**Background**

A specialist builder of welded-steel lift trucks sells through dealers to cloth and furnishing warehouses. Their night shifts are hard to staff. The builder wants a driverless pallet stacker that finds its way by laser, fetches loads from low racks and carries them along aisles shared with people.

**Goals**

- Lift 1,400 kg, centred 600 mm ahead of the fork heel, to at least 2,300 mm. A full lift takes at most 30 s.
- Travel at 1.5 m/s empty and 1 m/s laden.
- Turn within a radius of 1,850 mm.
- Work four hours between charges, with ten full lifts an hour and half the time spent driving. Recharge without staff.
- Let a dealer's fitter change the battery and correct for tyre wear with hand tools, without jacking up the truck.

**Constraints**

- Loads are up to 1,200 mm deep. Their openings are 100 mm high, open to the floor, and lie 100 to 380 mm each side of the centre line.
- When travelling, the truck is at most 2,350 mm long, 1,150 mm wide and 2,500 mm high, for doors and goods lifts. It weighs at most 1,100 kg with its battery.
- Floors are indoor concrete at 5 to 40 °C, with humps and hollows of 8 mm and short ramps of 3%.
- Supply is 24 V, to suit the dealers' service chargers, with 4.3 kW of installed power.
- ISO 3691-4 applies.
- Volume is 300 trucks a year. Works cost should stay under €20,000 each. Dedicated tooling for the whole truck may cost €40,000 at most.

**Design reasoning**

**What the load asks for**

The payload weighs 13.7 kN and acts 600 mm ahead of the heel, a moment of 8.2 kN m there. I allow 930 kg for the truck, so 2,330 kg rolls when laden. At 2% rolling resistance that takes 0.46 kN on the level, and 1.14 kN on a 3% ramp.

**Legs under the load, not a counterweight**

A counterbalanced truck needs no legs. But with its front axle 250 mm behind the heel, the load pulls with 1,400 × 0.85 = 1,190 kg m. A body centred 750 mm behind that axle needs 1,590 kg just to balance it, against a limit of 1,100 kg.

So two legs run under the forks. The load rollers sit 1,350 mm behind the drive axle and the payload's centre at 1,280 mm, inside the wheelbase. The openings are open to the floor, so the legs can enter. Each leg is S355 box, 100 × 60 × 8 mm, between 12 mm cheeks. Lowered, the forks stand 90 mm high.

**A mast that folds under the door**

A single-stage mast is simpler. Its upper carriage roller sits 380 mm over the forks, so at 2,300 mm its rails must pass 2,680 mm, too high for the door. Two stages solve this: the outer mast is 1,780 mm tall, the inner mast rises 1,250 mm, and two leaf chains double that to 2,500 mm.

The payload hangs 795 mm ahead of the chains. Over rollers 320 mm apart, two abreast, that gives 13.7 × 795 / 320 / 2 = 17 kN each. With rollers of 85.8 × 32 mm the track sees 0.418 × √(17,100 × 206,000 / (32 × 42.9)) = 670 MPa, and the carriage's own weight brings it to about 690. So I use rolled mast channel with 16 mm walls.

**The lift within 4.3 kW**

The rods carry payload and carriage twice, and the inner mast once: 2 × 15.1 + 1.3 = 31.5 kN. Two 40 mm bores have 2,513 mm², so the oil stands at 12.5 MPa, under the 16 MPa rating. At 7.5 L/min the forks rise about 100 mm/s and take 1.6 kW from a 2.2 kW unit. Drive 1.5, steering 0.4 and electronics 0.2 kW make up the rest.

**Forks from bent plate**

Each fork is 8 mm S355, 180 mm wide and 70 mm deep. With half the load spread over 1,200 mm, the plain section where its stiffener ends carries 2.2 kN m on 20 cm³: 110 MPa. Heel plates of 20 mm take the moment up the carriage. A forged fork of this shape would need its own dies.

**One wheel that steers a quarter turn**

Two driven wheels steered by their speed difference would turn the truck about their own axle and drag the load rollers sideways. Those carry over 13 kN, and swivelling ones don't fit under 90 mm forks. One steered wheel with ±90° puts the turning centre between the load rollers instead.

The 24:1 gearbox gives 3,000 / 24 × π × 0.23 = 90 m/min, or 1.5 m/s, on a 230 mm wheel. Rated torque is 105 N m; level travel laden needs 53 and the ramp 131, with 300 at peak. Turning the tyre on the spot takes about 0.6 × 4.8 kN × 25 mm = 72 N m, against 200 from a servo geared 233:1. A crossed-roller ring carries the unit.

**Keeping the wheel on the floor**

Fixed between two casters, the drive wheel would hang free in an 8 mm hollow. The unit therefore slides on two upright posts, 10 mm up and 15 mm down. Two springs of 36 N/mm, pressed 55 mm, and the 89 kg unit put 4.8 kN on the wheel, and 3.75 kN at full droop. At a friction of 0.6 that grips with 2.9 and 2.25 kN.

The bushes stand 137 and 376 mm over the floor and carry 2.1 times the tyre's force. At a friction of 0.08, hard braking takes a tenth off the wheel load. The posts' seats are spot-faced together after welding, because the posts must be parallel.

**Made without large moulds**

At 300 a year I keep to laser-cut plate, sawn tube and turned bar. That asks for joints a welder can reach, and the drive plate's seats are milled only after welding. An injection mould for a hood 800 mm wide would use up the tooling money, so hood and lid are vacuum-formed from 3 mm ABS. That asks for 3° of draft, round edges and trimmed holes. Gearbox, motors, cylinders, rollers, sensors and controllers are bought.

**Power across the body**

The 24 V, 200 Ah lithium iron phosphate battery lies crosswise between drive and mast, which keeps the body short. Lead-acid would be far heavier and slow to recharge. Two copper bars on the right flank meet the charger.

**Seeing people on three sides**

Two corner scanners look through slots in the skirts, behind a pressure-sensitive edge. Bulkhead and mast block them toward the forks, where only the fork-tip sensors watch. The truck therefore creeps at 0.3 m/s forks first. Safe encoders on motor and ring gear, and a two-channel one on the mast, let the safety controller enforce this. Even so, it can crush someone who stands beside the tips. Before release, safety scanners must cover the full width of truck and load on this side too; where they can see past a load has to be worked out, and they add to the cost. The model still lacks these fork-side scanners.

**Leads that turn, lift and bounce**

Five leads turn with the motor and run with slack to fixed glands. Two carriage leads run over their own pulley, and a sprung slider takes up chain stretch. The oil runs in fixed 12 × 1.5 mm pipe.

**Building and opening it**

The chassis is welded with legs and outer mast, machined and painted. Casters, bumper and rollers follow, then the complete drive unit from above, power panel and hydraulics. The carriage goes into the inner mast, and both go down into the outer one. Chains, arch, control box, battery and covers come last.

The battery slides out to the left on its tray, and the hatch on its end clears the bumper by 4 mm. As the tyre wears, shims come out from under the spring caps with only the hood off.

**Against the brief**

- **Payload and height:** height met, with forks at 2,590 mm against 2,300. For the payload, forks and oil have margin by calculation; legs, mast and welds, with their fatigue, still have to be worked out. Stability with the load raised is to be tested.
- **Lift time:** met by calculation, 25 s against 30.
- **Speed:** met by calculation with the drive end leading and a new tyre, 1.5 m/s; at 220 mm it is 1.44, a miss unless the motor's maker allows 3,130 rpm; 1 m/s laden on the level is within rated torque. Forks first the truck is held to 0.3 m/s.
- **Turning radius:** met, √(350² + 1,475²) + 150 = 1,666 mm to the bumper's rounded corner, against 1,850.
- **Four hours:** to be tested. I expect about 0.65 kW on average, or 2.6 of 4.8 kWh. Charging without staff is provided for and also to be tested.
- **Service:** met; the 55 kg battery needs a trolley. Changing the drive wheel, unlike shimming it, needs a jack.
- **Openings:** met. All that enters lies 140 to 340 mm from the middle and at most 90 mm high. A 1,200 mm load reaches 50 mm past the forks, so the buyer must say where its last base rail lies.
- **Size:** met, 2,105 × 1,009 × 2,250 mm against 2,350 × 1,150 × 2,500.
- **Mass:** met. Adding up the assemblies gives about 930 kg against 1,100.
- **Floor:** met for a single hump or hollow, 10 mm up and 15 down for 8 mm, until the tyre has worn 7 mm off its radius. Humps under both casters with a hollow between them ask for 16 mm, a miss: the posts need more travel, unless the buyer rules such floors out. Shims restore the spring force, not the droop. Worn further, the wheel can hang free in a hollow, without drive or brake, so the fitter's manual has it changed at 230 − 2 × 5 = 220 mm diameter, which keeps 2 mm of droop in hand.
- **Ramp:** met for short ramps. A crest takes 10 of the 20 mm under the legs.
- **Temperature:** to be tested.
- **Supply:** met, 24 V and 4.3 kW.
- **ISO 3691-4:** missed until people are detected toward the forks as well, then to be tested.
- **Cost and tooling:** not costed. Flat plate, bought units and vacuum-formed covers serve both, but quotes, with the added scanners, are needed before release.

Some points stay open. The brake can push with 3.3 kN, more than the tyre grips, so the wheel can lock and slide even at a friction of 0.6; its torque must be cut or staged to keep the tyre rolling. From 1 m/s the laden truck then needs 0.40 to 0.45 m, or up to 0.58 m at full droop. Down a 3% ramp its weight pulls with 690 N against 2,030 N of grip, so it needs up to 2,330 / 2 / (2,030 − 690) = 0.87 m. I set the scanner fields for that, plus the distance run before the brake bites. The motor's three supply leads have only about 350 mm free, so a quarter turn twists them by up to 90 / 0.35, some 260° a metre. They need a type rated for that twist, or a longer free run. The life of all five turning leads is to be tested.

design.py (build123d, millimetres) builds the pieces and their assembly, and ends with product, the parts list, where each made piece names the folder of its shop programs. Its other words: bodies: what moves as one, the first standing still; joins: how the copies of a body hold; joints: a tree, each at 0 in the pose drawn; stops: copies that meet at the end of a range; couples: gears, screws, belts and cables; rolls: how it runs on the floor; springs: their two ends; cables: drawn only; order: each copy with the way it comes from, and how far; show: about six seconds of the product at work; along: threaded on before the wire is fixed; carries: the load of its use; yearly: how many are made in a year; spec: the ratings, loads, sizes and flows of such a product; drives: what moves each axis; tools: tool points with their payload. Part 1 of 6:

FILE: design.py
"""Driverless laser-guided pallet stacker, 1,400 kg. The drive end faces -y, the forks point to +y, the steering axis is the z axis."""

import math
from functools import cache

from build123d import *


SIDES = (-1, 1)
UP, DOWN, LEFT, RIGHT, FRONT, REAR = (0, 0, 1), (0, 0, -1), (-1, 0, 0), (1, 0, 0), (0, -1, 0), (0, 1, 0)
SHEET, LIGHT, PLATE, HEAVY = 2, 6, 8, 12  # steel thicknesses
CLEAR = {3: 3.4, 4: 4.5, 5: 5.5, 6: 6.6, 8: 9, 10: 11, 12: 13.5, 16: 17.5}  # ISO 273 medium
PITCH = {3: 0.5, 4: 0.7, 5: 0.8, 6: 1, 8: 1.25, 10: 1.5, 12: 1.75, 16: 2, 20: 2.5}
LEAD_IN = 0.5  # chamfer at the mouth of a close bore

# Chassis
DECK_TOP, DECK_HALF, DECK_FRONT, DECK_CORNER = 245, 435, -220, 60
DECK_UNDER = DECK_TOP - HEAVY
WELL_D = 310  # room for the turning drive unit
SKIRT_FOOT, SKIRT_FRONT, SKIRT_HALF, SKIRT_SIDE, SKIRT_START = 97, -202, 325, 430, -95
BULKHEAD_Y, WALL_Y = 160, 338  # front faces of the battery bay's walls
BAY_FRONT, BAY_END = BULKHEAD_Y + PLATE, WALL_Y + PLATE
BODY_HALF, BODY_TOP, BODY_START = 410, 795, 42
BAY_HALF = BODY_HALF - PLATE
FLOOR_END, FOOT_T = 591, 20
TRUNK_HOLE, SENSOR_HOLE = (-355, 768), (-200, 503)
TOW_EYE_D, TOW_EYE_Z = 40, 735  # in the mast gussets, for a shackle
VENT_Z, VENT_L, VENT_W, VENT_PITCH, VENTS = 730, 80, 8, 24, 21
DECK_HOLE, EDGE_LEAD = (290, -112), (-283, 128)  # scanner and bumper leads

# Support legs and load rollers
LEG_X, LEG_W, LEG_H, LEG_FOOT, LEG_END = 250, 100, 60, 20, 1240
LEG_TOP = LEG_FOOT + LEG_H
FLOOR_TOP = LEG_TOP + HEAVY
WHEELBASE, LEG_TIP, CHEEK_START = 1350, 1470, 380
LOAD_ROLLER_D, LOAD_ROLLER_W, TANDEM, ROCKER_Z = 80, 70, 52, 45
ROCKER_IN, PIN_D, ROCKER_BUSH_D, SPRING_PIN_D, SPRING_PIN_L = LOAD_ROLLER_W / 2 + 2, 20, 23, 5, 40
ROCKER_PIN_L, AXLE_PIN_X = LEG_W + 2 * HEAVY, ROCKER_IN + HEAVY / 2
ROCKER_BACK, ROCKER_ANGLE, ROCKER_STOP_W = 23, 4, 40
ROCKER_STOP_Z = ROCKER_Z + ROCKER_BACK / math.cos(math.radians(ROCKER_ANGLE)) + ROCKER_STOP_W / 2 * math.tan(math.radians(ROCKER_ANGLE))

# Casters
CASTER_X, CASTER_Y, CASTER_D, CASTER_W, CASTER_TRAIL = 340, -40, 125, 50, 25
CASTER_TOP = 155
CASTER_HOLES = [(x, y) for x in (-40, 40) for y in (-30, 30)]  # 80 x 60 caster plate

# Bumper, corner scanners and charging plate
BUMPER_HALF, BUMPER_FRONT, BUMPER_END, BUMPER_R, BUMPER_Z, BUMPER_H = 500, -275, 300, 150, 107, 40
EDGE_T, CARRIER_T = 25, 4
BUMPER_SCREWS = [(s * x, y) for s in SIDES for x, y in ((200, SKIRT_FRONT - 22), (SKIRT_SIDE + 22, 40))]
SCANNER_X, SCANNER_Y, SCANNER_H = 382, -195, 85  # their fields meet inside the bumper, and reach back to 8 degrees off each flank
SCAN_Z, SCAN_SLOT = 168, 36  # the scan plane passes through the side skirts and under the charging plate
SCANNER_SCREWS = [(-20, 20), (12, -12)]
CASE_SCREW_OFFSET, CASE_SCREWS_Z = 14, (-12, -32)  # bright heads on both outer faces of each scanner
CHARGER_X, CHARGER_Y, CHARGER_Z, CHARGER_L, CHARGER_H, CHARGER_T = 485, 160, 260, 166, 160, 20
CHARGE_WAY_X, CHARGE_WAY_Y, CHARGE_WAY_Z = 442, 206, 480  # the charging leads rise from the box and enter the battery bay
CHARGER_SCREWS = [(y, z) for y in (-65, 65) for z in (-66, 66)]
CONTACT_Z, CONTACT_PITCH, CONTACT_L, CONTACT_W, CONTACT_T, CONTACT_SUNK = 32, 80, 150, 30, 10, 6

# Drive and steering
WHEEL_D, WHEEL_W, WHEEL_PCD = 230, 75, 80
AXLE_Z = WHEEL_D / 2
GEARBOX_TOP, LAYSHAFT_X, SPUR_RATIO, BEVEL_RATIO = 270, 75, 4, 6
INPUT_Z, INPUT_W, INPUT_TOP, JOURNAL_D, INPUT_VENT = WHEEL_D + 10, 14, 301, 35, 3  # the input pinion's teeth, 33 over their tips, pass the bearing of its journal
SHAFT_END_D, SHAFT_END_L, SHAFT_PRESS = 19, 31, 0.02  # the motor's shaft in the input pinion, H6/p6
MODULE, RING_TEETH, PINION_TEETH, GEAR_W, BACKLASH, REDUCER_RATIO = 2.5, 112, 24, 20, 0.15, 50
PINION_X = MODULE * (RING_TEETH + PINION_TEETH) / 2
PINION_Z, PINION_W, PINION_L = GEARBOX_TOP - 2, 24, 40
SWING_Z, SWING_T, SWING_RECESS, SWING_BORE = 302, 15, 2, 190  # the sprung drive plate
SWING_TOP = SWING_Z + SWING_T
SLEW_BORE, SLEW_D, SLEW_H, SLEW_INNER_PCD, SLEW_OUTER_PCD = 115, 240, 28, 139, 217  # RU178 crossed-roller ring
SLEW_Z = SWING_TOP - SWING_RECESS
HUB_Z, HUB_D, SPIGOT_D = GEARBOX_TOP + GEAR_W, 165, 100
ADAPTER_Z, ADAPTER_H = SLEW_Z + SLEW_H, 22
MOTOR_Z, MOTOR_H, MOTOR_D, MOTOR_FLANGE, MOTOR_PILOT, MOTOR_PCD = ADAPTER_Z + ADAPTER_H, 200, 150, 200, 110, 178
BRAKE_Z, BRAKE_H, BRAKE_PCD = MOTOR_Z + MOTOR_H, 50, 112
ENCODER_Z, ENCODER_PCD = BRAKE_Z + BRAKE_H, 72
REDUCER_PILOT, REDUCER_PCD, REDUCER_H, SERVO_PCD = 80, 100, 120, 70
SERVO_Z = SWING_TOP + REDUCER_H
STOP_R, STOP_ANGLE, LIMIT_R, LIMIT_ANGLE = 128, 75, 132, 82  # the dog trips a switch from 95 degrees on, and stays under it up to the stop at 99
DOWEL_D, LOWER_DOWEL, UPPER_DOWEL = 6, (-SLEW_INNER_PCD / 2, 0), (-48.5, 0)  # clock ring gear, hub and adapter to the wheel
ANGLE_ENCODER_AT, ANGLE_PILOT, ANGLE_FLANGE, ANGLE_PITCH, ANGLE_H, ANGLE_SHAFT = 202.5, 36, 64, 52, 60, 10  # the safe steering encoder, on a pinion of its own
ANGLE_PINION_Z, ANGLE_PINION_W, ANGLE_PINION_L, ANGLE_HUB_D, ANGLE_SCREW_Z = GEARBOX_TOP + 3, 14, 32, 26, 21
RELEASE_Z, RELEASE_R, RELEASE_L, RELEASE_ANGLE = 30, 73, 95, 10  # the brake's hand release
SWING_UP, SWING_DOWN = 10, 15  # the plate slides on two upright posts that reach down beside the wheel
POT_D, POT_WALL, POT_FOOT, POT_DRAIN = 76, 5, 100, 8  # each post stands in a pot under the deck
SEAT_D, SEAT_T, SEAT_SPOT_D, SEAT_SPOT = 88, 20, 40, 1
GUIDE_D, GUIDE_STUD, GUIDE_STUD_L, GUIDE_Z = 35, 20, 45, POT_FOOT - SEAT_SPOT
SLEEVE_D, SLEEVE_FOOT_D, SLEEVE_L, NIPPLE_Z = 52, 56, 283, 275
BUSH_D, BUSH_PRESS, BUSH_L, WIPER_D, WIPER_L = 39, 0.07, 30, 45, 7  # ISO 3547 bushes, 137 and 376 over the floor: they carry 2.1 times the tyre's force
SLEEVE_Z = POT_FOOT + SWING_DOWN
SPRING_X, SPRING_Y, SPRING_D, SPRING_WIRE, SPRING_COILS, SPRING_L, SPRING_FREE = 205, 95, 84, 10, 7, 125, 180  # 36 N/mm each: 4.8 kN on the wheel, 3.7 at full droop
SPRING_TOP, SPRING_SHIM, SPRING_THREAD, CAP_T = SWING_TOP + SPRING_L, 10, 76, 8  # shims come out as the tyre wears; 170 over each cap are free of units and leads

# Mast
MAST_Y = 524
RAIL_W, RAIL_H, RAIL_WALL = 118, 50, 16  # mast channel
RAIL_FRONT = MAST_Y - RAIL_W / 2
OUTER_X, INNER_X, OUTER_TOP = 345, 291, 1780
CARRIAGE_X = 2 * INNER_X - OUTER_X
RAISED, STROKE = 155, 1250
LIFTED = 2 * RAISED
INNER_FOOT, INNER_TOP = 100 + RAISED, 1765 + RAISED
MAST_ROLLERS_Z, CARRIAGE_ROLLERS_Z = (145 + RAISED, 485 + RAISED), (150 + LIFTED, 470 + LIFTED)
ROLLER_D, ROLLER_TREAD, ROLLER_BORE, ROLLER_W = 85.8, 32, 35, 24  # 690 MPa on the tracks at rated load
STUB_COLLAR, STUB_L, STUB_SPIGOT = 4, 32.5, 32
PAD_SHIM, CARRIAGE_STOP_IN, CARRIAGE_STOP_Z = 2, 34, INNER_TOP - 12  # the stop screws stand in the rollers' tracks
TIE_T, TOP_TIE_HALF, TOP_TIE_FRONT, TOP_TIE_W = 25, 368, 290, 50
INNER_TIES_Z, INNER_TIE_H, INNER_TIE_T = (INNER_FOOT + 5, 998), 70, 10
CYLINDER_X, CYLINDER_Y, CYLINDER_D, CYLINDER_BORE, ROD_D = 258, 425, 50, 40, 35
EAR_SHIM, EAR_HOLE = 2, 13.5  # the barrel's ear is fixed where foot and rod put it
PULLEY_Z, CHAIN_X, CHAIN_R, CHAIN_T = 1812, 197, 60, 15
KEEPER_GAP, PULLEY_GROOVE_D, PULLEY_GROOVE_W = 3.5, 65, 2.15  # over the chain; for a DIN 472 ring of 62
HEAD_IN, HEAD_W, HEAD_DROP = 235, 80, 35  # rod heads
HEAD_TOP = INNER_TOP - TIE_T - PULLEY_Z
AXLE_D, AXLE_SPIGOT, AXLE_COLLAR, PULLEY_BEARING_D, PULLEY_BEARING_W = 30, 45, 26, 62, 23.8  # 3206 bearing
CABLE_X, CABLE_PITCH, CABLE_R, CABLE_PULLEY_D, CABLE_PULLEY_W, CABLE_AXLE_D = 141, 16, 62, 140, 38, 25
ANCHOR_TIE_Z, ANCHOR_TIE_H, ANCHOR_TIE_W, ANCHOR_Y = 1150, 50, 40, CYLINDER_Y - CHAIN_R
ANCHOR_FOOT, ANCHOR_D, ANCHOR_EYE, ANCHOR_NECK, ANCHOR_SLOT = -110, 28, 29, 30, 2.7
CABLE_KEEPER_GAP, CABLE_GRIP_PITCH, CABLE_WAY_D = 2, 24, 12
TAKE_UP_DOWN, TAKE_UP_UP, TAKE_UP_STOP_L = 20, 45, 50  # the carriage leads follow the chains' stretch, setting and 2 % of wear
TAKE_UP_L, TAKE_UP_T, TAKE_UP_PITCH, TAKE_UP_BORE, TAKE_UP_ROD_L, TAKE_UP_NUT = 86, 25, 66, 8.5, 160, 4
TAKE_UP_TOP = ANCHOR_TIE_Z - TAKE_UP_STOP_L - TAKE_UP_UP
TAKE_UP_Z, TAKE_UP_SPRING_L = TAKE_UP_TOP - TAKE_UP_T, ANCHOR_TIE_Z - TAKE_UP_NUT - TAKE_UP_TOP
TAKE_UP_SPRING_D, TAKE_UP_WIRE, TAKE_UP_COILS, TAKE_UP_FREE = 12, 1.1, 25, 128  # 17 N on each lead, 8 to 38 over the travel
CHAIN_PITCH, CHAIN_PIN, CHAIN_PLATE = 15.875, 5.94, 2.45  # ISO 4347 LH1034, laced 3 x 4
INNER_PLATES, OUTER_PLATES = [k * CHAIN_PLATE for k in (-2, 0, 2)], [k * CHAIN_PLATE for k in (-3, -1, 1, 3)]
ANCHOR_TOP, ANCHOR_FLOOR = ANCHOR_EYE + CHAIN_T / 2, ANCHOR_EYE - 9
GUARD_ROD, GUARD_PITCH, GUARD_Z, GUARD_RISE, GUARD_TOP = 8, 120, 945, 295, 1300
SWITCHES_Z, SWITCH_OFFSET, SWITCH_NOSE, SWITCH_L = (MAST_ROLLERS_Z[0] - RAISED, 1720), 32, RAIL_WALL, 43  # lowered and top switch; only one roller reaches each, 2 mm away
CLIP_RISE, CLIP_REACH, RAIL_CLIPS_Z, TIE_CLIPS_X, TIE_CLIP_Z = 4.5, 12, (400, 750), (300, 325), ANCHOR_TIE_Z + 10  # cable clips
DUCT_Z, DUCT_L, DUCT_W = 1000, 660, 50
GAUGE_Z, GAUGE_H, GAUGE_END, WIRE_X, WIRE_Z = 930, 65, 452, 320, PULLEY_Z + 48  # draw-wire encoder
GAUGE_SCREWS = [(x, GAUGE_Z + GAUGE_H / 2) for x in (358, 385)]

# Carriage and forks
FORK_TOP, FORK_W, FORK_H, FORK_L, FORK_BEND = 90 + LIFTED, 180, 70, 1150, 18
FORK_START, HEEL_Y, BACK_T, BACK_HALF, BACK_H = 596, 680, 20, LEG_X + FORK_W / 2, 440
FORK_TIP, TONGUE, TIP_HALF, NOSE_H = HEEL_Y + FORK_L, 110, 38, 40
NOSE_Y, NOSE_Z = FORK_TIP - PLATE, FORK_TOP - PLATE - NOSE_H / 2
CHEEK_T, DOUBLER_END = 20, 1000
FORK_NOTCH_L, FORK_NOTCH_W = 36, PLATE + FORK_BEND + 4
HEEL_T, CONDUIT_D, CONDUIT_WALL, CONDUIT_R = 20, 12, 1.5, 24
HEEL_X, HEEL_TOP = LEG_X - FORK_W / 2 - HEEL_T, FORK_TOP + BACK_H - 15
HEEL_R, HEEL_RISE, HEEL_RUN_OUT, HEEL_SLOT_H, HEEL_PLAY = 15, 30, 70, 90, 1  # the inner heel plates pass through slots in the carriage plate
CONDUIT_Y, CONDUIT_L, CONDUIT_RISE = FORK_START + 16, 910, 52
CONDUIT_X, CONDUIT_Z = LEG_X - FORK_W / 2 + PLATE + CONDUIT_D / 2, FORK_TOP - 27
CHAIN_BAR_Z, CHAIN_BAR_Y, CHAIN_BAR_W = FORK_TOP + 160, 498, 60
HEEL_SENSOR = (190, FORK_TOP + 25)  # faces a pallet's deck or the stillage's base rail
DISTRIBUTOR_SCREWS = [(s * 28, CHAIN_BAR_Y + 15) for s in SIDES]
LOAD_CENTRE, PAYLOAD = 600, 1400

# The stillage on the forks, measured from their top
CAGE_X, CAGE_POST, CAGE_FOOT, CAGE_TOP, CAGE_RAILS = 674, 45, -100, 1230, (275, 570, 868, 1160)
CAGE_SHIFT = -25
CAGE_Y, CAGE_L = HEEL_Y + 50, 1000

# Hydraulics, battery and power panel
PUMP_X, PUMP_Z, PUMP_OUT = -312, 485, 70
PUMP_SCREWS = [(x, z) for x in (-73, 73) for z in (-22, 55)]
MANIFOLD_L, MANIFOLD_W, MANIFOLD_H, MANIFOLD_SCREWS = 110, 50, 40, [(-42, -17), (42, 17)]
PORT_D, PORT_CORE, PORT_DEPTH, PORT_X, SPOT_FACE_D, SPOT_FACE, GALLERY_D = 16, 14.5, 13, 18, 28, 1, 10  # ISO 9974-1 M16 x 1.5
PORT_END, PORT_TOP = MANIFOLD_L / 2 - SPOT_FACE, FLOOR_TOP + MANIFOLD_H - SPOT_FACE
PORT_Z = FLOOR_TOP + MANIFOLD_H / 2
PIPE_D, PIPE_WALL, PIPE_R = 12, 1.5, 30  # EN 10305-4 tube, 56 MPa in its wall at 16 MPa
FITTING_L, PIPE_SEAT, ELBOW_L, BARREL_PORT = 32, 17, 22, 40  # ISO 8434-1 fittings, 12 L
LOOP_SPAN, LOOP_H = CYLINDER_X - BARREL_PORT - PORT_END - 2 * ELBOW_L, 76
PIPE_CLAMP_H, PIPE_CLAMP_PITCH, PIPE_CLAMPS_Z = 13.5, 20, (320, 430)  # DIN 3015-1, size 1a
PUMP_PORT, LOWERING_VALVE = (40, 18), (25, PUMP_OUT + 115)
PIPE_X, PIPE_Y, PIPE_Z, PIPE_CROSS_Z = PUMP_X + PUMP_PORT[0], BAY_END + PIPE_CLAMP_H, PUMP_Z + PUMP_PORT[1], 250
BATTERY_L, BATTERY_W, BATTERY_H, BATTERY_Y, BATTERY_Z = 720, 116, 280, 253, 156  # it slides out to the left, over the bumper
BATTERY_TOP, BATTERY_SCREWS_Z = BATTERY_Z + BATTERY_H, (200, 390)
TERMINALS_X = (65, 215, 280)  # bus, power and charging
HATCH_W, HATCH_TOP, HATCH_LAP, HATCH_T = BATTERY_W + 10, 482, 20, 4
HATCH_SCREWS = [(BATTERY_Y + s * (HATCH_W + HATCH_LAP) / 2, z) for s in SIDES for z in (BATTERY_Z + 45, HATCH_TOP - 20)]
PANEL_FACE, PANEL_X, PANEL_Z = BULKHEAD_Y - PLATE, (-160, 392), (435, 785)
PANEL_UPPER_EAR, PANEL_LOWER_EAR = (-268, 668), (280, 372)
PANEL_SCREWS = [(-148, 447), (268, 447), (-256, 773), (380, 773)]
UNITS = {  # on the power panel: x, z, width, height, depth
    "Traction controller": (-40, 690, 170, 140, 60),
    "Pump controller": (-70, 520, 120, 100, 50),
    "Chassis terminals": (70, 510, 90, 100, 58),
    "Steering drive": (205, 500, 110, 80, 35),
    "Converter": (334, 435, 60, 110, 45),
    "Negative bar": (338, 548, 60, 30, 36),
    "Speed monitor": (-215, 712, 70, 70, 38),
    "Contactor": (192, 705, 50, 80, 60),
    "Second contactor": (112, 705, 50, 80, 60),
    "Precharge relay": (120, 592, 40, 36, 30),
    "Main fuse": (266, 690, 32, 100, 40),
    "Branch fuses": (197, 592, 50, 36, 30),
    "Battery plug": (338, 690, 55, 110, 36),
}
GRIP_X, GRIP_Y, GRIP_Z, GRIP_PITCH, GRIP_TOP, GRIP_T = -80, 50, 745, 30, 797, 3  # glands that take the swing of the encoder, motor and brake leads
GRIP_SCREWS = [(GRIP_X + s * 87, 773) for s in SIDES]

# Hood and lid
COVER_T, DRAFT, COVER_HOLE = 3, 3, 11
SLOPE = math.tan(math.radians(DRAFT))
HOOD_FRONT, HOOD_END, HOOD_HALF, HOOD_FOOT, HOOD_TOP, HOOD_CORNER, HOOD_EDGE = -200, 40, 398, 248, 794, 70, 14
HOOD_SCREW_Y, HOOD_SCREWS_Z = 20, (320, 720)
DISPLAY_X, DISPLAY_Y, DISPLAY_SCREWS = 208, -70, (-62, 62)
LID_HALF, LID_END, LID_FOOT, LID_TOP, LID_CORNER, LID_EDGE = 412, 348, 796, 855, 30, 12
SCOOP_W, SCOOP_Z, SCOOP_ANGLE = 160, 808, 48
LID_SCREWS = [(s * 375, y) for s in SIDES for y in (110, 285)]

# Arch
TUBE, TUBE_WALL, TUBE_R = 40, 3, 5
ARCH_X, ARCH_FOOT, ARCH_KNEE, ARCH_TOP, ARCH_SLOPE = 460, 520, 1782, 2010, 46  # centre line
ARCH_Y = 230
ARCH_BACK, IN_POST = ARCH_Y + TUBE / 2, ARCH_X + 6  # the trunks run up the outer side of the posts
SHOULDER_L = (ARCH_TOP - ARCH_KNEE) / math.sin(math.radians(ARCH_SLOPE))
TOP_BAR_HALF = ARCH_X - SHOULDER_L * math.cos(math.radians(ARCH_SLOPE))
KNEE_MITRE, TOP_MITRE = (90 - ARCH_SLOPE) / 2, ARCH_SLOPE / 2
ARCH_SCREW_X, ARCH_SCREWS_Z, POST_HOLE_D, POST_HOLES_Z = 454, (552, 632), 28, (TRUNK_HOLE[1] + 3, 1185)
CROSS_RAILS_Z, CROSS_RAIL_H, STAY_X = (1335, 1605), 80, 378
HANGER_D, ARCH_HANGER_X, BOX_HANGER_X = 8, 402, 120  # pins that arch and control box hang on until their screws are in

# Control box, measured from its lower edge
BOX_Z, BOX_HALF, BOX_H, BOX_CUT = 1255, 315, 440, 80
BOX_DEPTH = 160
BOX_FACE = ARCH_BACK - BOX_DEPTH
DOOR_HALF, DOOR_FOOT, DOOR_TOP, DOOR_CUT, DOOR_GAP = 275, 40, 398, 52, 2
SCREEN_X, SCREEN_Z, SCREEN_W, SCREEN_H, GLASS_W, GLASS_H = -20, 220, 276, 204, 214, 160
SCREEN_SCREWS = [(x, z) for x in (-130, 130) for z in (-70, 70)]
BUTTON_X, BUTTONS_Z, STOP_BUTTON_Z, BUZZER_Z, BUTTON_HOLE = 182, (320, 261), 202, 140, 22.5  # IEC 60947-5-1 22 mm holes
LATCH_X, LATCH_Z, LATCH_SCREWS = -218, 265, (-100, -45)
HINGE_X, HINGES_Z, HINGE_T = DOOR_HALF + DOOR_GAP / 2, (116, 270), 6
HINGE_SCREWS = [(18, -28), (18, 28)]
SIDE_STOP = (ARCH_BACK - 80, BOX_Z + 203)
BOX_SCREWS = [(x, z) for x in (-200, 200) for z in CROSS_RAILS_Z]
MOUNT_SCREWS = [(x, z) for x in (-160, 160) for z in CROSS_RAILS_Z]
GLANDS = [(-275, 215), (-235, 150), (205, 200), (240, 200), (205, 140), (240, 140), (278, 205), (-200, 228)]
SPACER_L, MOUNT_T = 10, 3
MOUNT_FACE = ARCH_BACK - SHEET - SPACER_L - MOUNT_T
COMPUTER = (-105, 1535, 180, 100, 55)  # x, z, width, height, depth
BOARD_X, BOARD_Z, BOARD_L, BOARD_W, BOARD_T, BOARD_RISE = 120, 1545, 110, 70, 1.6, 7
BOARD_HOLES = [(x, y) for x in (-50, 50) for y in (-30, 30)]
DIN_Z, DIN_L, DIN_SCREWS = 1410, 400, (-190, 190)  # EN 60715 rail 35 x 7.5
MODULES = {"Box terminals": (-120, 110, 50, 48), "Safety controller": (-5, 90, 96, 85), "Network switch": (78, 45, 96, 80), "Head terminals": (156, 80, 50, 48)}  # x, width, height, depth

# Sensor head and lamps
CAP_Z, CAP_HALF, CAP_SHOULDER, CAP_TOP_HALF, CAP_H = ARCH_TOP - TUBE / 2, 195, 118, 102, 190
CAP_FRONT, CAP_BACK, CAP_GAP = 150, 300, 0.5
TRAY_Z, TRAY_T = ARCH_TOP + TUBE / 2, 4
TRAY_TOP = TRAY_Z + TRAY_T
CAP_SCREWS = [(y, TRAY_Z + 22) for y in (180, 275)]
WINDOW_Z, WINDOW_W, WINDOW_H, WINDOW_SCREWS = 2100, 58, 64, (-38, 38)
EYE_D, EYE_DROP = 16, 46  # the display's light sensor
LIDAR_TOP, LIDAR_D, LIDAR_POST_L, LEVEL_T = 2250, 68, 75, 4
LIDAR_Z = TRAY_TOP + LIDAR_POST_L + LEVEL_T
LIDAR_POSTS, LIDAR_SCREWS = [(-68, -45), (68, -45), (0, 56)], [(-40, 30), (40, 30), (0, -35)]
RADIO_SCREWS = [(-58, 23), (58, 23)]
AERIAL_X, AERIAL_Z, AERIAL_TOP = 148, 2110, 2248
SPOT_X, SPOT_Z, SPOT_D, SPOT_DIP, SPOT_SCREWS = -136, 1865, 100, 25, (-25, 25)
SPOT_HALF = SPOT_D / 2 + 2 + TRAY_T
CAMERA_X, CAMERA_Z, STALK_X, LAMP_X = -7, 1918, 15, 136
TRUNK_X, DROP_Y = 166, 178  # where leads pass the head's tray


def ring(count, diameter, start=0):
    """Points on a pitch circle."""
    return [polar(diameter / 2, start + 360 * k / count) for k in range(count)]


def polar(radius, angle):
    return radius * math.cos(math.radians(angle)), radius * math.sin(math.radians(angle))


def shifted(spots, u, v):
    return [(a + u, b + v) for a, b in spots]


def mirrored(corners):
    """The right half of an outline, followed by its left half."""
    return [*corners, *[(-c[0], *c[1:]) for c in reversed(corners)]]


def aim(x, y, z, way):
    """A place whose z axis points the given way."""
    return Plane((x, y, z), z_dir=way).location


def across(y, x=0, z=0):
    """The place of a plate that is drawn in x and z; its thickness runs from y to the front."""
    return Plane((x, y, z), x_dir=RIGHT, z_dir=FRONT).location


def along(x, y=0, z=0):
    """The place of a plate that is drawn in y and z; its thickness runs from x to the right."""
    return Plane((x, y, z), x_dir=REAR, z_dir=RIGHT).location


def pair(inner, thickness):
    """The places of a left and a right plate whose inner faces are this far from the middle."""
    return [along(-inner - thickness), along(inner)]


def profile(*corners):
    """A face from its corners; a third number rounds that corner."""
    face = Face(Wire.make_polygon([c[:2] for c in corners]))
    for corner in corners:
        if len(corner) > 2 and corner[2]:
            face = face.fillet_2d(corner[2], [face.vertices().sort_by_distance((*corner[:2], 0))[0]])
    return face


def outline(*corners, mode=Mode.ADD):
    add(profile(*corners), mode=mode)


def rectangle(u0, u1, v0, v1, r=0, mode=Mode.ADD):
    outline((u0, v0, r), (u1, v0, r), (u1, v1, r), (u0, v1, r), mode=mode)


def holes(diameter, spots):
    with Locations(*spots):
        Circle(diameter / 2, mode=Mode.SUBTRACT)


def strip(thickness, radius, *path):
    """The section of a bent sheet: it lies to the left of the path, with this inside radius."""
    points = [Vector(p) for p in path]
    lefts = [Vector(UP).cross(b - a).normalized() for a, b in zip(points, points[1:])]
    near, far = [], []
    for point, a, b in zip(points, [lefts[0], *lefts], [*lefts, lefts[-1]]):
        turn, other = a.cross(b).Z, point + (a + b) * (thickness / (1 + a.dot(b)))
        near.append((point.X, point.Y, 0 if abs(turn) < 1e-9 else radius + thickness * (turn > 0)))
        far.append((other.X, other.Y, 0 if abs(turn) < 1e-9 else radius + thickness * (turn < 0)))
    outline(*near, *reversed(far))


def turned(*corners):
    """Revolves a half section, given as (diameter, z), about the z axis."""
    revolve(Plane.XZ * profile(*[(d / 2, z) for d, z in corners]), Axis.Z)


def block(x0, x1, y0, y1, z0, z1, r=0, mode=Mode.ADD):
    """A box between two corners, its upright edges rounded."""
    extrude(Pos(0, 0, z0) * profile((x0, y0, r), (x1, y0, r), (x1, y1, r), (x0, y1, r)), z1 - z0, dir=UP, mode=mode)


def boss(diameter, start, end, spots=((0, 0),), plane=Plane.XY, mode=Mode.ADD):
    """Cylinders at these points of a plane, between two heights over it."""
    with Locations(*[plane.location * Pos(u, v, (start + end) / 2) for u, v in spots]):
        Cylinder(diameter / 2, abs(end - start), mode=mode)


def bore(diameter, start, end, spots=((0, 0),), plane=Plane.XY):
    boss(diameter, start, end, spots, plane, Mode.SUBTRACT)


def lead_in(diameter, level, way, spots=((0, 0),), plane=Plane.XY, size=LEAD_IN):
    """Chamfers the mouth of a bore that runs up (1) or down (-1) from this level."""
    radii = (diameter / 2 + size, diameter / 2)[::way]
    with Locations(*[plane.location * Pos(u, v, level + way * size / 2) for u, v in spots]):
        Cone(*radii, size, mode=Mode.SUBTRACT)


def sockets(place, *spans):
    """A keyed socket wherever a lead ends on this box of a unit; plug and cord grip are drawn in one with it"""
    for cable in CABLES:
        route, d = cable["through"], cable["d"]
        for (_, at, way), (_, onward, _), sign in ((*route[:2], 1), (*route[:-3:-1], -1)):
            seat = place.inverse() * aim(*at, Vector(way) * sign)
            if all(low - 0.1 < c < high + 0.1 for c, (low, high) in zip(seat.position, spans)):
                length = min(14, max(4, int(math.dist(at, onward) / (2.1 if len(route) == 2 else 1))))
                boss(d + 6, -1, length / 2, plane=Plane(seat))
                boss(2, -1, length / 2, [(d / 2 + 3, 0)], Plane(seat))
                boss(d + 4, length / 2, length, plane=Plane(seat))
                bore(d + 0.5, 0, length, plane=Plane(seat))


def blind_thread(size, start, end, spots=((0, 0),), plane=Plane.XY):
    """A tapped hole with its core drilled three pitches further."""
    bore(size, start, end, spots, plane)
    bore(round(size - PITCH[size], 1), start, end + math.copysign(3 * PITCH[size], end - start), spots, plane)


def hexagon(flats, start, end, plane=Plane.XY):
    extrude(plane.offset(start) * profile(*ring(6, flats / math.cos(math.pi / 6))), end - start, dir=plane.z_dir)


def bent_tube(diameter, wall, radius, corners):
    """A tube along straight runs between these corners, with bends of one radius."""
    with BuildPart() as tube:
        with BuildLine() as path:
            FilletPolyline(*corners, radius=radius)
        with BuildSketch(Plane(corners[0], z_dir=Vector(corners[1]) - corners[0])):
            Circle(diameter / 2)
            Circle(diameter / 2 - wall, mode=Mode.SUBTRACT)
        sweep(path=path.line)
    return tube.part


def flatted(diameter, start, end, mode=Mode.ADD):
    """A shaft end with a driving flat, or its socket."""
    with BuildSketch(Plane.XY.offset(start)) as section:
        Circle(diameter / 2)
        rectangle(diameter / 2 - 2, diameter, -diameter, diameter, mode=Mode.SUBTRACT)
    extrude(section.sketch, end - start, mode=mode)


def spur(teeth):
    """The face of an involute gear of 20 degrees, with a tooth on +x."""
    pitch = MODULE * teeth / 2
    base, tip, root = pitch * math.cos(math.radians(20)), pitch + MODULE, pitch - 1.25 * MODULE
    involute = lambda r: math.tan(math.acos(base / r)) - math.acos(base / r)
    half = lambda r: math.degrees((math.pi * MODULE / 2 - BACKLASH) / (2 * pitch) + involute(pitch) - involute(max(r, base)))
    foot, edges = max(base, root), []
    for k in range(teeth):
        at = lambda r, side, tooth=k: polar(r, 360 * tooth / teeth + side * half(r))
        for side in SIDES:
            edges.append(Edge.make_three_point_arc(at(foot, side), at((foot + tip) / 2, side), at(tip, side)))
            if foot > root:
                edges.append(Edge.make_line(at(root, side), at(foot, side)))
        edges.append(Edge.make_three_point_arc(at(tip, -1), at(tip, 0), at(tip, 1)))
        edges.append(Edge.make_line(at(root, 1), at(root, -1, k + 1)))
    return Face(Wire(edges))


def unit_screws(width, height):
    """The holes in the ears of an electrical unit."""
    rows = (-height / 2 + 10, height / 2 - 10) if width > 100 else (0,)
    return [(s * (width / 2 + 7), z) for s in SIDES for z in rows]


def on_panel(name):
    return across(PANEL_FACE, *UNITS[name][:2])


def on_rail(name):
    return across(MOUNT_FACE, MODULES[name][0], DIN_Z)


def on_hood_side(side, z):
    """A place on the outside of the hood's side, where a screw holds it."""
    x = side * (HOOD_HALF + SLOPE * (HOOD_SCREW_Y - HOOD_FRONT))
    return Plane((x, HOOD_SCREW_Y, z), x_dir=(SLOPE, side, 0), z_dir=(side, -SLOPE, 0))


ON_HOOD_TOP = Plane((DISPLAY_X, DISPLAY_Y, HOOD_TOP + SLOPE * (DISPLAY_Y - HOOD_FRONT)), x_dir=RIGHT, z_dir=(0, -SLOPE, 1))
SLEW_INNER, SLEW_OUTER = ring(12, SLEW_INNER_PCD, 15), ring(12, SLEW_OUTER_PCD, 15)
MOTOR_SCREWS, BRAKE_SCREWS, ENCODER_SCREWS = ring(4, MOTOR_PCD, 45), ring(3, BRAKE_PCD, 90), ring(2, ENCODER_PCD)
REDUCER_SCREWS, SERVO_SCREWS, WHEEL_SCREWS = ring(4, REDUCER_PCD, 45), ring(4, SERVO_PCD, 45), ring(5, WHEEL_PCD, 90)
STEER_STOPS, STEER_LIMITS = [polar(STOP_R, s * STOP_ANGLE) for s in SIDES], [polar(LIMIT_R, s * LIMIT_ANGLE) for s in SIDES]
ON_ANGLE_ENCODER = Rot(0, 0, ANGLE_ENCODER_AT) * Pos(PINION_X, 0, 0)
ANGLE_ENCODER, ANGLE_SCREWS = polar(PINION_X, ANGLE_ENCODER_AT), [(u * ANGLE_PITCH / 2, v * ANGLE_PITCH / 2) for u in SIDES for v in SIDES]
ANGLE_HOLES = [tuple((ON_ANGLE_ENCODER * Pos(u, v, 0)).position)[:2] for u, v in ANGLE_SCREWS]
FIXTURE_HOLES = [(s * x, s * y) for x, y in ((130, 115), (115, -115)) for s in SIDES]  # clamp the drive plate on the mill
SPRING_SPOTS = [(s * SPRING_X, -s * SPRING_Y) for s in SIDES]
SCANNER_HOLES = [(s * (SCANNER_X + x), SCANNER_Y + y) for s in SIDES for x, y in SCANNER_SCREWS]
UNIT_HOLES = [spot for x, z, w, h, _ in UNITS.values() for spot in shifted(unit_screws(w, h), x, z)]
COMPUTER_HOLES = shifted(unit_screws(*COMPUTER[2:4]), *COMPUTER[:2])
PANEL_NUTS = COMPUTER_HOLES + [(x, DIN_Z) for x in DIN_SCREWS]
CABLE_WAYS, CARRIAGE_WAYS = ([(CABLE_X + s * CABLE_GRIP_PITCH / 2, CYLINDER_Y + run * CABLE_R) for s in SIDES] for run in SIDES)
TAKE_UP = (CABLE_X, CYLINDER_Y - CABLE_R)
TAKE_UP_RODS = shifted(mirrored([(-TAKE_UP_PITCH / 2, 0)]), *TAKE_UP)
PIPE_CLAMP_SCREWS = [(PIPE_X + s * PIPE_CLAMP_PITCH / 2, z) for z in PIPE_CLAMPS_Z for s in SIDES]
SUPPLY_RUN = [(PIPE_X, BULKHEAD_Y + PIPE_SEAT, PIPE_Z), (PIPE_X, PIPE_Y, PIPE_Z), (PIPE_X, PIPE_Y, PIPE_CROSS_Z), (-PORT_X, CYLINDER_Y, PIPE_CROSS_Z), (-PORT_X, CYLINDER_Y, PORT_TOP + PIPE_SEAT)]
LOOP_RUN = [(x, 0, z) for x, z in mirrored([(LOOP_SPAN / 2, 0), (LOOP_SPAN / 2, LOOP_H)])]
CONDUIT_RUN = [(0, 0, CONDUIT_RISE), (0, 0, 0), (0, CONDUIT_L, 0)]
CONTACT_SCREWS = [(y * CONTACT_PITCH / 2, z * CONTACT_Z) for z in SIDES for y in SIDES]
GRIP_GLANDS = [(GRIP_X + k * GRIP_PITCH, GRIP_Z) for k in range(-2, 3)]
TOP_BAR_SCREWS = [SPOT_X + SPOT_SCREWS[0], SPOT_X + SPOT_SCREWS[1], STALK_X, LAMP_X]


# Chassis


def make_deck():
    with BuildPart() as deck:
        with BuildSketch():
            outline(*mirrored([(DECK_HALF, DECK_FRONT, DECK_CORNER), (DECK_HALF, BULKHEAD_Y)]))
            holes(WELL_D, [(0, 0)])
            rectangle(-100, 100, 0, BULKHEAD_Y, mode=Mode.SUBTRACT)
            holes(24, mirrored([DECK_HOLE]))
            rectangle(0, PINION_X + 20, -20, 20, 10, Mode.SUBTRACT)  # the pinion's screw dips into it
            holes(POT_D - 2 * POT_WALL, SPRING_SPOTS)
            holes(CLEAR[5], SCANNER_HOLES)
        extrude(amount=HEAVY)
    return deck.part


def make_guide_pot():
    with BuildPart() as pot:
        boss(POT_D, 0, DECK_UNDER - POT_FOOT)
        bore(POT_D - 2 * POT_WALL, 0, DECK_UNDER - POT_FOOT)
        bore(POT_DRAIN, 0, POT_D, [(0, 1.5 * POT_DRAIN)], Plane.XZ)
    return pot.part


def make_guide_seat():
    """Both seats are spot-faced through their pots, in one clamping of the welded chassis, so that the posts stand parallel."""
    with BuildPart() as seat:
        with BuildSketch():
            Circle(SEAT_D / 2)
            holes(GUIDE_STUD + 2, [(0, 0)])
        extrude(amount=SEAT_T)
        bore(SEAT_SPOT_D, SEAT_T, SEAT_T - SEAT_SPOT)
    return seat.part


def make_bulkhead():
    with BuildPart() as bulkhead:
        with BuildSketch():
            outline(*mirrored([(LEG_X + LEG_W, LEG_FOOT, 10), (LEG_X + LEG_W, LEG_TOP - 10, 8), (DECK_HALF, LEG_TOP - 10, 10), (DECK_HALF, DECK_TOP), (BAY_HALF, DECK_TOP), (BAY_HALF, BODY_TOP)]))
            holes(36, [TRUNK_HOLE, (PIPE_X, PIPE_Z)])
            holes(12, [SENSOR_HOLE])
            holes(8, shifted(PUMP_SCREWS, PUMP_X, PUMP_Z))
            holes(6, PANEL_SCREWS)
        extrude(amount=PLATE)
    return bulkhead.part


def make_floor():
    with BuildPart() as floor:
        with BuildSketch():
            outline(*mirrored([(BODY_HALF, BAY_FRONT), (BODY_HALF, BAY_END + 40, 20), (OUTER_X + 15, RAIL_FRONT, 20), (OUTER_X + 15, FLOOR_END, 8)]))
            holes(20.5, mirrored([(CYLINDER_X, CYLINDER_Y)]))
            holes(6, shifted(MANIFOLD_SCREWS, 0, CYLINDER_Y))
        extrude(amount=HEAVY)
    return floor.part


def make_rear_wall():
    with BuildPart() as wall:
        with BuildSketch():
            rectangle(-BAY_HALF, BAY_HALF, FLOOR_TOP, BODY_TOP)
            holes(48, [(PIPE_X, PIPE_Z)])  # the pipe lifts in it, out of the manifold's fitting
            holes(12, [SENSOR_HOLE])
            holes(6, PIPE_CLAMP_SCREWS)
            with Locations((0, VENT_Z)), GridLocations(VENT_PITCH, 0, VENTS, 1):  # let the warm air out that comes in round the wheel
                SlotOverall(VENT_L, VENT_W, rotation=90, mode=Mode.SUBTRACT)
        extrude(amount=PLATE)
    return wall.part


def make_side_plate(charger=False):
    """The right plate passes the charging leads, the left one the battery and the trunk to the control box."""
    with BuildPart() as side:
        with BuildSketch():
            outline((BODY_START, DECK_TOP), (BAY_FRONT, DECK_TOP), (BAY_FRONT, FLOOR_TOP), (BAY_END, FLOOR_TOP), (BAY_END, BODY_TOP), (BODY_START, BODY_TOP))
            if charger:
                holes(36, [(CHARGE_WAY_Y, CHARGE_WAY_Z)])
            else:
                holes(36, [(ARCH_Y, TRUNK_HOLE[1])])
                rectangle(BATTERY_Y - HATCH_W / 2, BATTERY_Y + HATCH_W / 2, BATTERY_Z - 1, HATCH_TOP, 4, Mode.SUBTRACT)
                holes(6, HATCH_SCREWS)
        extrude(amount=PLATE)
    return side.part


def make_left_side_plate():
    return make_side_plate()


def make_right_side_plate():
    return make_side_plate(charger=True)


def make_battery_tray():
    half = HATCH_W / 2
    with BuildPart() as tray:
        with BuildSketch(Plane.YZ):
            strip(HATCH_T, HATCH_T, (half, 26), (half, 0), (-half, 0), (-half, 26))
        extrude(amount=BAY_HALF, both=True)
    return tray.part


def make_battery_hatch():
    """Screwed to the battery's end, it is the front of a drawer."""
    half = HATCH_W / 2 + HATCH_LAP
    with BuildPart() as hatch:
        with BuildSketch():
            rectangle(BATTERY_Y - half, BATTERY_Y + half, BATTERY_Z - 5, HATCH_TOP + 14, 8)
            holes(CLEAR[6], HATCH_SCREWS)
            holes(CLEAR[8], [(BATTERY_Y, z) for z in BATTERY_SCREWS_Z])
            with Locations((BATTERY_Y, (BATTERY_TOP + HATCH_TOP) / 2)):
                SlotOverall(100, 28, mode=Mode.SUBTRACT)  # hand hold
        extrude(amount=HATCH_T)
    return hatch.part


def make_mast_gusset():
    with BuildPart() as gusset:
        with BuildSketch():
            outline((BAY_END, FLOOR_TOP), (RAIL_FRONT, FLOOR_TOP), (RAIL_FRONT, BODY_TOP - 15), (BAY_END, BODY_TOP - 15))
            holes(TOW_EYE_D, [((BAY_END + RAIL_FRONT) / 2, TOW_EYE_Z)])
        extrude(amount=HEAVY)
    return gusset.part


def make_front_skirt():
    with BuildPart() as skirt:
        with BuildSketch():
            strip(LIGHT, 8, (-SKIRT_HALF, 60), (-SKIRT_HALF, 0), (SKIRT_HALF, 0), (SKIRT_HALF, 60))
        extrude(amount=DECK_UNDER - SKIRT_FOOT)
        bore(10, 0, -LIGHT, shifted([EDGE_LEAD], 0, -SKIRT_FOOT), Plane.XZ)
    return skirt.part


def make_side_skirt():
    with BuildPart() as skirt:
        with BuildSketch():
            outline((SKIRT_START, SKIRT_FOOT, 10), (BULKHEAD_Y, SKIRT_FOOT), (BULKHEAD_Y, DECK_UNDER), (SKIRT_START, DECK_UNDER))
            rectangle(SKIRT_START - 20, BULKHEAD_Y - 25, SCAN_Z - SCAN_SLOT / 2, SCAN_Z + SCAN_SLOT / 2, 10, Mode.SUBTRACT)
        extrude(amount=LIGHT)
    return skirt.part


def make_bumper_tab():
    with BuildPart() as tab:
        with BuildSketch():
            outline((-25, 22), (-25, -14, 8), (25, -14, 8), (25, 22))
            holes(8, [(0, 0)])
        extrude(amount=PLATE)
    return tab.part


def make_caster_post():
    return box_section(60, 60, 5, 8, DECK_UNDER - CASTER_TOP - HEAVY)


def make_caster_seat():
    with BuildPart() as seat:
        with BuildSketch():
            RectangleRounded(108, 88, 8)
            holes(8, CASTER_HOLES)
            holes(20, [(0, 0)])  # vents the post
        extrude(amount=HEAVY)
    return seat.part


def box_section(width, height, wall, radius, length):
    with BuildPart() as tube:
        with BuildSketch():
            RectangleRounded(width, height, radius)
            RectangleRounded(width - 2 * wall, height - 2 * wall, radius - wall, mode=Mode.SUBTRACT)
        extrude(amount=length)
    return tube.part


def make_leg():
    return box_section(LEG_W, LEG_H, PLATE, 12, LEG_END - BAY_FRONT)


def make_leg_tie():
    """Ties the legs together under the mast."""
    with BuildPart() as tie:
        with BuildSketch():
            rectangle(LEG_W / 2 + HEAVY - LEG_X, LEG_X - LEG_W / 2 - HEAVY, LEG_FOOT, LEG_TOP)
        extrude(amount=FOOT_T)
    return tie.part


def make_mast_foot():
    """Leads the load of the rail's rear flange into the leg."""
    leg = LEG_X + LEG_W / 2 + HEAVY
    with BuildPart() as foot:
        with BuildSketch():
            outline((leg, LEG_FOOT), (leg + 15, LEG_FOOT), (OUTER_X + 5, LEG_TOP - 15), (OUTER_X + 5, LEG_TOP), (leg, LEG_TOP))
        extrude(amount=FOOT_T)
    return foot.part


def make_leg_cheek():
    """Runs from the rocker to past the mast and stiffens the leg; the floor is welded along the cheeks, with no seam across the leg."""
    with BuildPart() as cheek:
        with BuildSketch():
            outline((CHEEK_START, LEG_FOOT + 14, 5), (RAIL_FRONT, LEG_FOOT, 40), (LEG_TIP, LEG_FOOT, 10), (LEG_TIP, LEG_TOP - 22, 10), (WHEELBASE + 40, LEG_TOP, 40), (RAIL_FRONT, LEG_TOP, 40), (CHEEK_START, LEG_TOP - 14, 5))
            holes(PIN_D, [(WHEELBASE, ROCKER_Z)])
        extrude(amount=HEAVY)
        bore(SPRING_PIN_D, -LEG_TOP, -LEG_FOOT, [(WHEELBASE, HEAVY / 2)], Plane.XZ)
    return cheek.part


def make_leg_nose():
    with BuildPart() as nose:
        with BuildSketch():
            Rectangle(LEG_W, 30)
        extrude(amount=HEAVY)
    return nose.part


def make_rocker_stop():
    with BuildPart() as stop:
        with BuildSketch():
            Rectangle(LEG_W, ROCKER_STOP_W)
        extrude(amount=PLATE)
    return stop.part


def make_rocker_plate():
    drop = LOAD_ROLLER_D / 2 - ROCKER_Z
    bores = [(ROCKER_BUSH_D, [(0, 0)]), (PIN_D, mirrored([(TANDEM, drop)]))]
    with BuildPart() as rocker:
        with BuildSketch():
            outline(*mirrored([(TANDEM + 22, drop - 21, 18), (TANDEM + 22, drop + 20, 18), (30, ROCKER_BACK, 30)]))
        extrude(amount=HEAVY)
        for d, spots in bores:
            bore(d, 0, HEAVY, spots)
            lead_in(d, 0, 1, spots)
            lead_in(d, HEAVY, -1, spots)
        bore(SPRING_PIN_D, -ROCKER_Z, ROCKER_Z, mirrored([(TANDEM, HEAVY / 2)]), Plane.XZ)
    return rocker.part

def make_roller_axle():
    """g6: it stands still, slides through the 6204 bearings and the rocker plates, and comes out once its spring pins are driven out."""
    d, half = PIN_D - 0.02, ROCKER_IN + HEAVY
    with BuildPart() as axle:
        right = [(d, half - 1), (d - 2, half), (0, half)]
        turned(*right, *[(d, -z) for d, z in reversed(right)])
        bore(SPRING_PIN_D, -PIN_D, PIN_D, [(0, s * AXLE_PIN_X) for s in SIDES], Plane.XZ)
    return axle.part


def make_rocker_pin():
    """A spring pin locks it in the leg's cheek, so that the rocker turns on its bushes."""
    d = PIN_D - 0.05
    with BuildPart() as pin:
        turned((0, -4), (27, -4), (28, -3.5), (28, 0), (d, 0), (d, ROCKER_PIN_L + 1), (d - 2, ROCKER_PIN_L + 2), (0, ROCKER_PIN_L + 2))
        bore(SPRING_PIN_D, -PIN_D, PIN_D, [(0, ROCKER_PIN_L - HEAVY / 2)], Plane.XZ)
    return pin.part


def make_hood_strap():
    with BuildPart() as strap:
        with BuildSketch():
            Rectangle(43, BODY_TOP - DECK_TOP - 30, align=(Align.CENTER, Align.MIN))
            holes(6, [(0, z - DECK_TOP) for z in HOOD_SCREWS_Z])
        extrude(amount=LIGHT)
    return strap.part


def make_lid_bracket():
    reach = BAY_HALF - LID_SCREWS[-1][0]
    with BuildPart() as bracket:
        with BuildSketch(Plane.XZ):
            strip(LIGHT, 8, (reach, -100), (reach, 0), (-24, 0))
        extrude(amount=20, both=True)
        bore(6, 0, -LIGHT)
    return bracket.part


def make_arch_lug():
    with BuildPart() as lug:
        with BuildSketch():
            outline((BODY_HALF, ARCH_FOOT - 20), (ARCH_X + TUBE / 2, ARCH_FOOT, 8), (ARCH_X + TUBE / 2, ARCH_SCREWS_Z[1] + 30, 8), (BODY_HALF, ARCH_SCREWS_Z[1] + 50))
            holes(8, [(ARCH_SCREW_X, z) for z in ARCH_SCREWS_Z])
        extrude(amount=HEAVY)
    return lug.part


def bumper_line(inset):
    """The bumper's outline from its left end to its right, this far inside the rubber's face."""
    x, y = BUMPER_HALF - inset, BUMPER_FRONT + inset
    return (-x, BUMPER_END), (-x, y), (x, y), (x, BUMPER_END)


def make_bumper_tray():
    inset = EDGE_T + CARRIER_T
    _, _, corner, end = bumper_line(inset)
    inside = DECK_HALF + 2
    with BuildPart() as tray:
        with BuildSketch():
            outline(*mirrored([(*corner, BUMPER_R - inset), end, (inside, BUMPER_END, 5), (inside, SKIRT_START - 25, 20), (SKIRT_HALF + 25, SKIRT_FRONT - 2, 20)]))
            holes(CLEAR[8], BUMPER_SCREWS)
        extrude(amount=LIGHT)
    return tray.part


def make_bumper_carrier():
    with BuildPart() as carrier:
        with BuildSketch():
            strip(CARRIER_T, BUMPER_R - EDGE_T - CARRIER_T, *bumper_line(EDGE_T))
        extrude(amount=BUMPER_H)
        bore(10, -BUMPER_FRONT, 0, shifted([EDGE_LEAD], 0, -BUMPER_Z), Plane.XZ)
    return carrier.part


def make_charger_box():
    depth, half = CHARGER_X - BODY_HALF, CHARGER_L / 2
    with BuildPart() as box:
        with BuildSketch(Plane.XY.offset(-CHARGER_H / 2)):
            strip(4, 4, (-depth, -half), (0, -half), (0, half), (-depth, half))
        extrude(amount=CHARGER_H)
        with BuildSketch(Plane.YZ):
            RectangleRounded(CONTACT_PITCH + 32, 2 * CONTACT_Z + 36, 8)
        extrude(amount=-4, mode=Mode.SUBTRACT)
        bore(4, 0, -4, CHARGER_SCREWS, Plane.YZ)
        block(-depth, DECK_HALF + 2 - CHARGER_X, -half, 0, -CHARGER_H / 2, DECK_TOP + 2 - CHARGER_Z, mode=Mode.SUBTRACT)  # clears the deck
    return box.part


def make_charger_cap():
    half = CHARGER_L / 2
    with BuildPart() as cap:
        with BuildSketch():
            outline((BODY_HALF - CHARGER_X, -half), (0, -half, 8), (0, half, 8), (BODY_HALF - CHARGER_X, half))
            holes(36, [(CHARGE_WAY_X - CHARGER_X, CHARGE_WAY_Y - CHARGER_Y)])
        extrude(amount=4)
    return cap.part


def make_charger_plate():
    with BuildPart() as plate:
        with BuildSketch():
            RectangleRounded(CHARGER_L + 34, CHARGER_H, 10)
            holes(CLEAR[4], CHARGER_SCREWS)
            holes(12.2, CONTACT_SCREWS)
        extrude(amount=CHARGER_T)
        with BuildSketch(Plane.XY.offset(CHARGER_T)):
            with Locations((0, -CONTACT_Z), (0, CONTACT_Z)):
                RectangleRounded(CONTACT_L + 0.6, CONTACT_W + 0.6, 6.3)
        extrude(amount=-CONTACT_SUNK, mode=Mode.SUBTRACT)
        bore(8, CHARGER_T, CHARGER_T - 5, CHARGER_SCREWS)
    return plate.part


def make_contact_bar():
    with BuildPart() as bar:
        with BuildSketch():
            RectangleRounded(CONTACT_L, CONTACT_W, 6)
            holes(8, mirrored([(CONTACT_PITCH / 2, 0)]))
        extrude(amount=CONTACT_T)
    return bar.part


# Drive


def make_guide_sleeve():
    """Welded through the drive plate, then honed in line. Each end takes a bush, pressed flush with the floor of its wiper's recess; the room between is full of grease."""
    shoulder = SWING_Z - SLEEVE_Z
    foot = [(BUSH_D, WIPER_L + 1), (BUSH_D + 2, WIPER_L), (WIPER_D, WIPER_L), (WIPER_D, LEAD_IN), (WIPER_D + 2 * LEAD_IN, 0)]
    with BuildPart() as sleeve:
        turned(*foot, (SLEEVE_FOOT_D, 0), (SLEEVE_FOOT_D, shoulder), (SLEEVE_D, shoulder), (SLEEVE_D, SLEEVE_L - LEAD_IN), (SLEEVE_D - 2 * LEAD_IN, SLEEVE_L), *[(d, SLEEVE_L - z) for d, z in reversed(foot)])
        bore(6, 0, SLEEVE_FOOT_D, [(0, NIPPLE_Z - SLEEVE_Z)], Plane.XZ)
    return sleeve.part


def make_drive_plate():
    edge = SPRING_X + SPRING_D / 2 + 1
    corners = [(edge, -150, 45), (edge, 30, 50), (150, 150, 50)]
    with BuildPart() as plate:
        with BuildSketch():
            outline(*corners, *[(-x, -y, r) for x, y, r in corners])
            holes(SWING_BORE, [(0, 0)])
            holes(REDUCER_PILOT, [(PINION_X, 0)])
            holes(ANGLE_PILOT, [ANGLE_ENCODER])
            holes(5, ANGLE_HOLES)
            holes(SLEEVE_D + 0.3, SPRING_SPOTS)
            holes(8, SLEW_OUTER + STEER_STOPS)
            holes(12, STEER_LIMITS)
            holes(CLEAR[8], FIXTURE_HOLES)
            holes(6, shifted(REDUCER_SCREWS, PINION_X, 0))
        extrude(amount=SWING_T)
        bore(SLEW_D + 0.05, SWING_T, SWING_T - SWING_RECESS)
        lead_in(SLEW_D + 0.05, SWING_T, -1)
        lead_in(REDUCER_PILOT, SWING_T, -1, [(PINION_X, 0)])
        lead_in(ANGLE_PILOT, SWING_T, -1, [ANGLE_ENCODER])
    return plate.part


def make_guide_post():
    """Its shoulder stands on the spot face of its seat. It floats there until its nut is drawn up, with the drive plate in place."""
    d, top = GUIDE_D - 0.12, SPRING_TOP - SPRING_SHIM - GUIDE_Z
    with BuildPart() as post:
        turned((0, -GUIDE_STUD_L), (GUIDE_STUD - 4, -GUIDE_STUD_L), (GUIDE_STUD, 2 - GUIDE_STUD_L), (GUIDE_STUD, 0), (d, 0), (d, top - 4), (d - 3, top), (0, top))
        blind_thread(12, top, top - SPRING_THREAD)
    return post.part


def make_spring_cap():
    """Its nose guides the spring and is the drive plate's upper stop."""
    nose, guide = SPRING_TOP - SLEEVE_Z - SLEEVE_L - SWING_UP, SPRING_D - 2 * SPRING_WIRE - 3
    with BuildPart() as cap:
        turned((CLEAR[12], CAP_T), (SPRING_D - 2, CAP_T), (SPRING_D, CAP_T - 1), (SPRING_D, 0), (guide, 0), (guide, 2 - nose), (guide - 4, -nose), (GUIDE_D + 1, -nose), (GUIDE_D + 1, 0), (CLEAR[12], 0))
    return cap.part


def make_drive_spring():
    with BuildPart() as spring:
        boss(SPRING_D, 0, SPRING_L)
        bore(SPRING_D - 2 * SPRING_WIRE, 0, SPRING_L)
    return spring.part


def make_ring_gear():
    with BuildPart() as gear:
        extrude(spur(RING_TEETH), GEAR_W, dir=UP)
        bore(SPIGOT_D, 0, GEAR_W)
        lead_in(SPIGOT_D, 0, 1)
        lead_in(SPIGOT_D, GEAR_W, -1)
        bore(DOWEL_D + 0.1, 0, GEAR_W, [LOWER_DOWEL])
        bore(CLEAR[8], 0, GEAR_W, SLEW_INNER)
        bore(8, 0, GEAR_W, [(-STOP_R, 0)])
    return gear.part
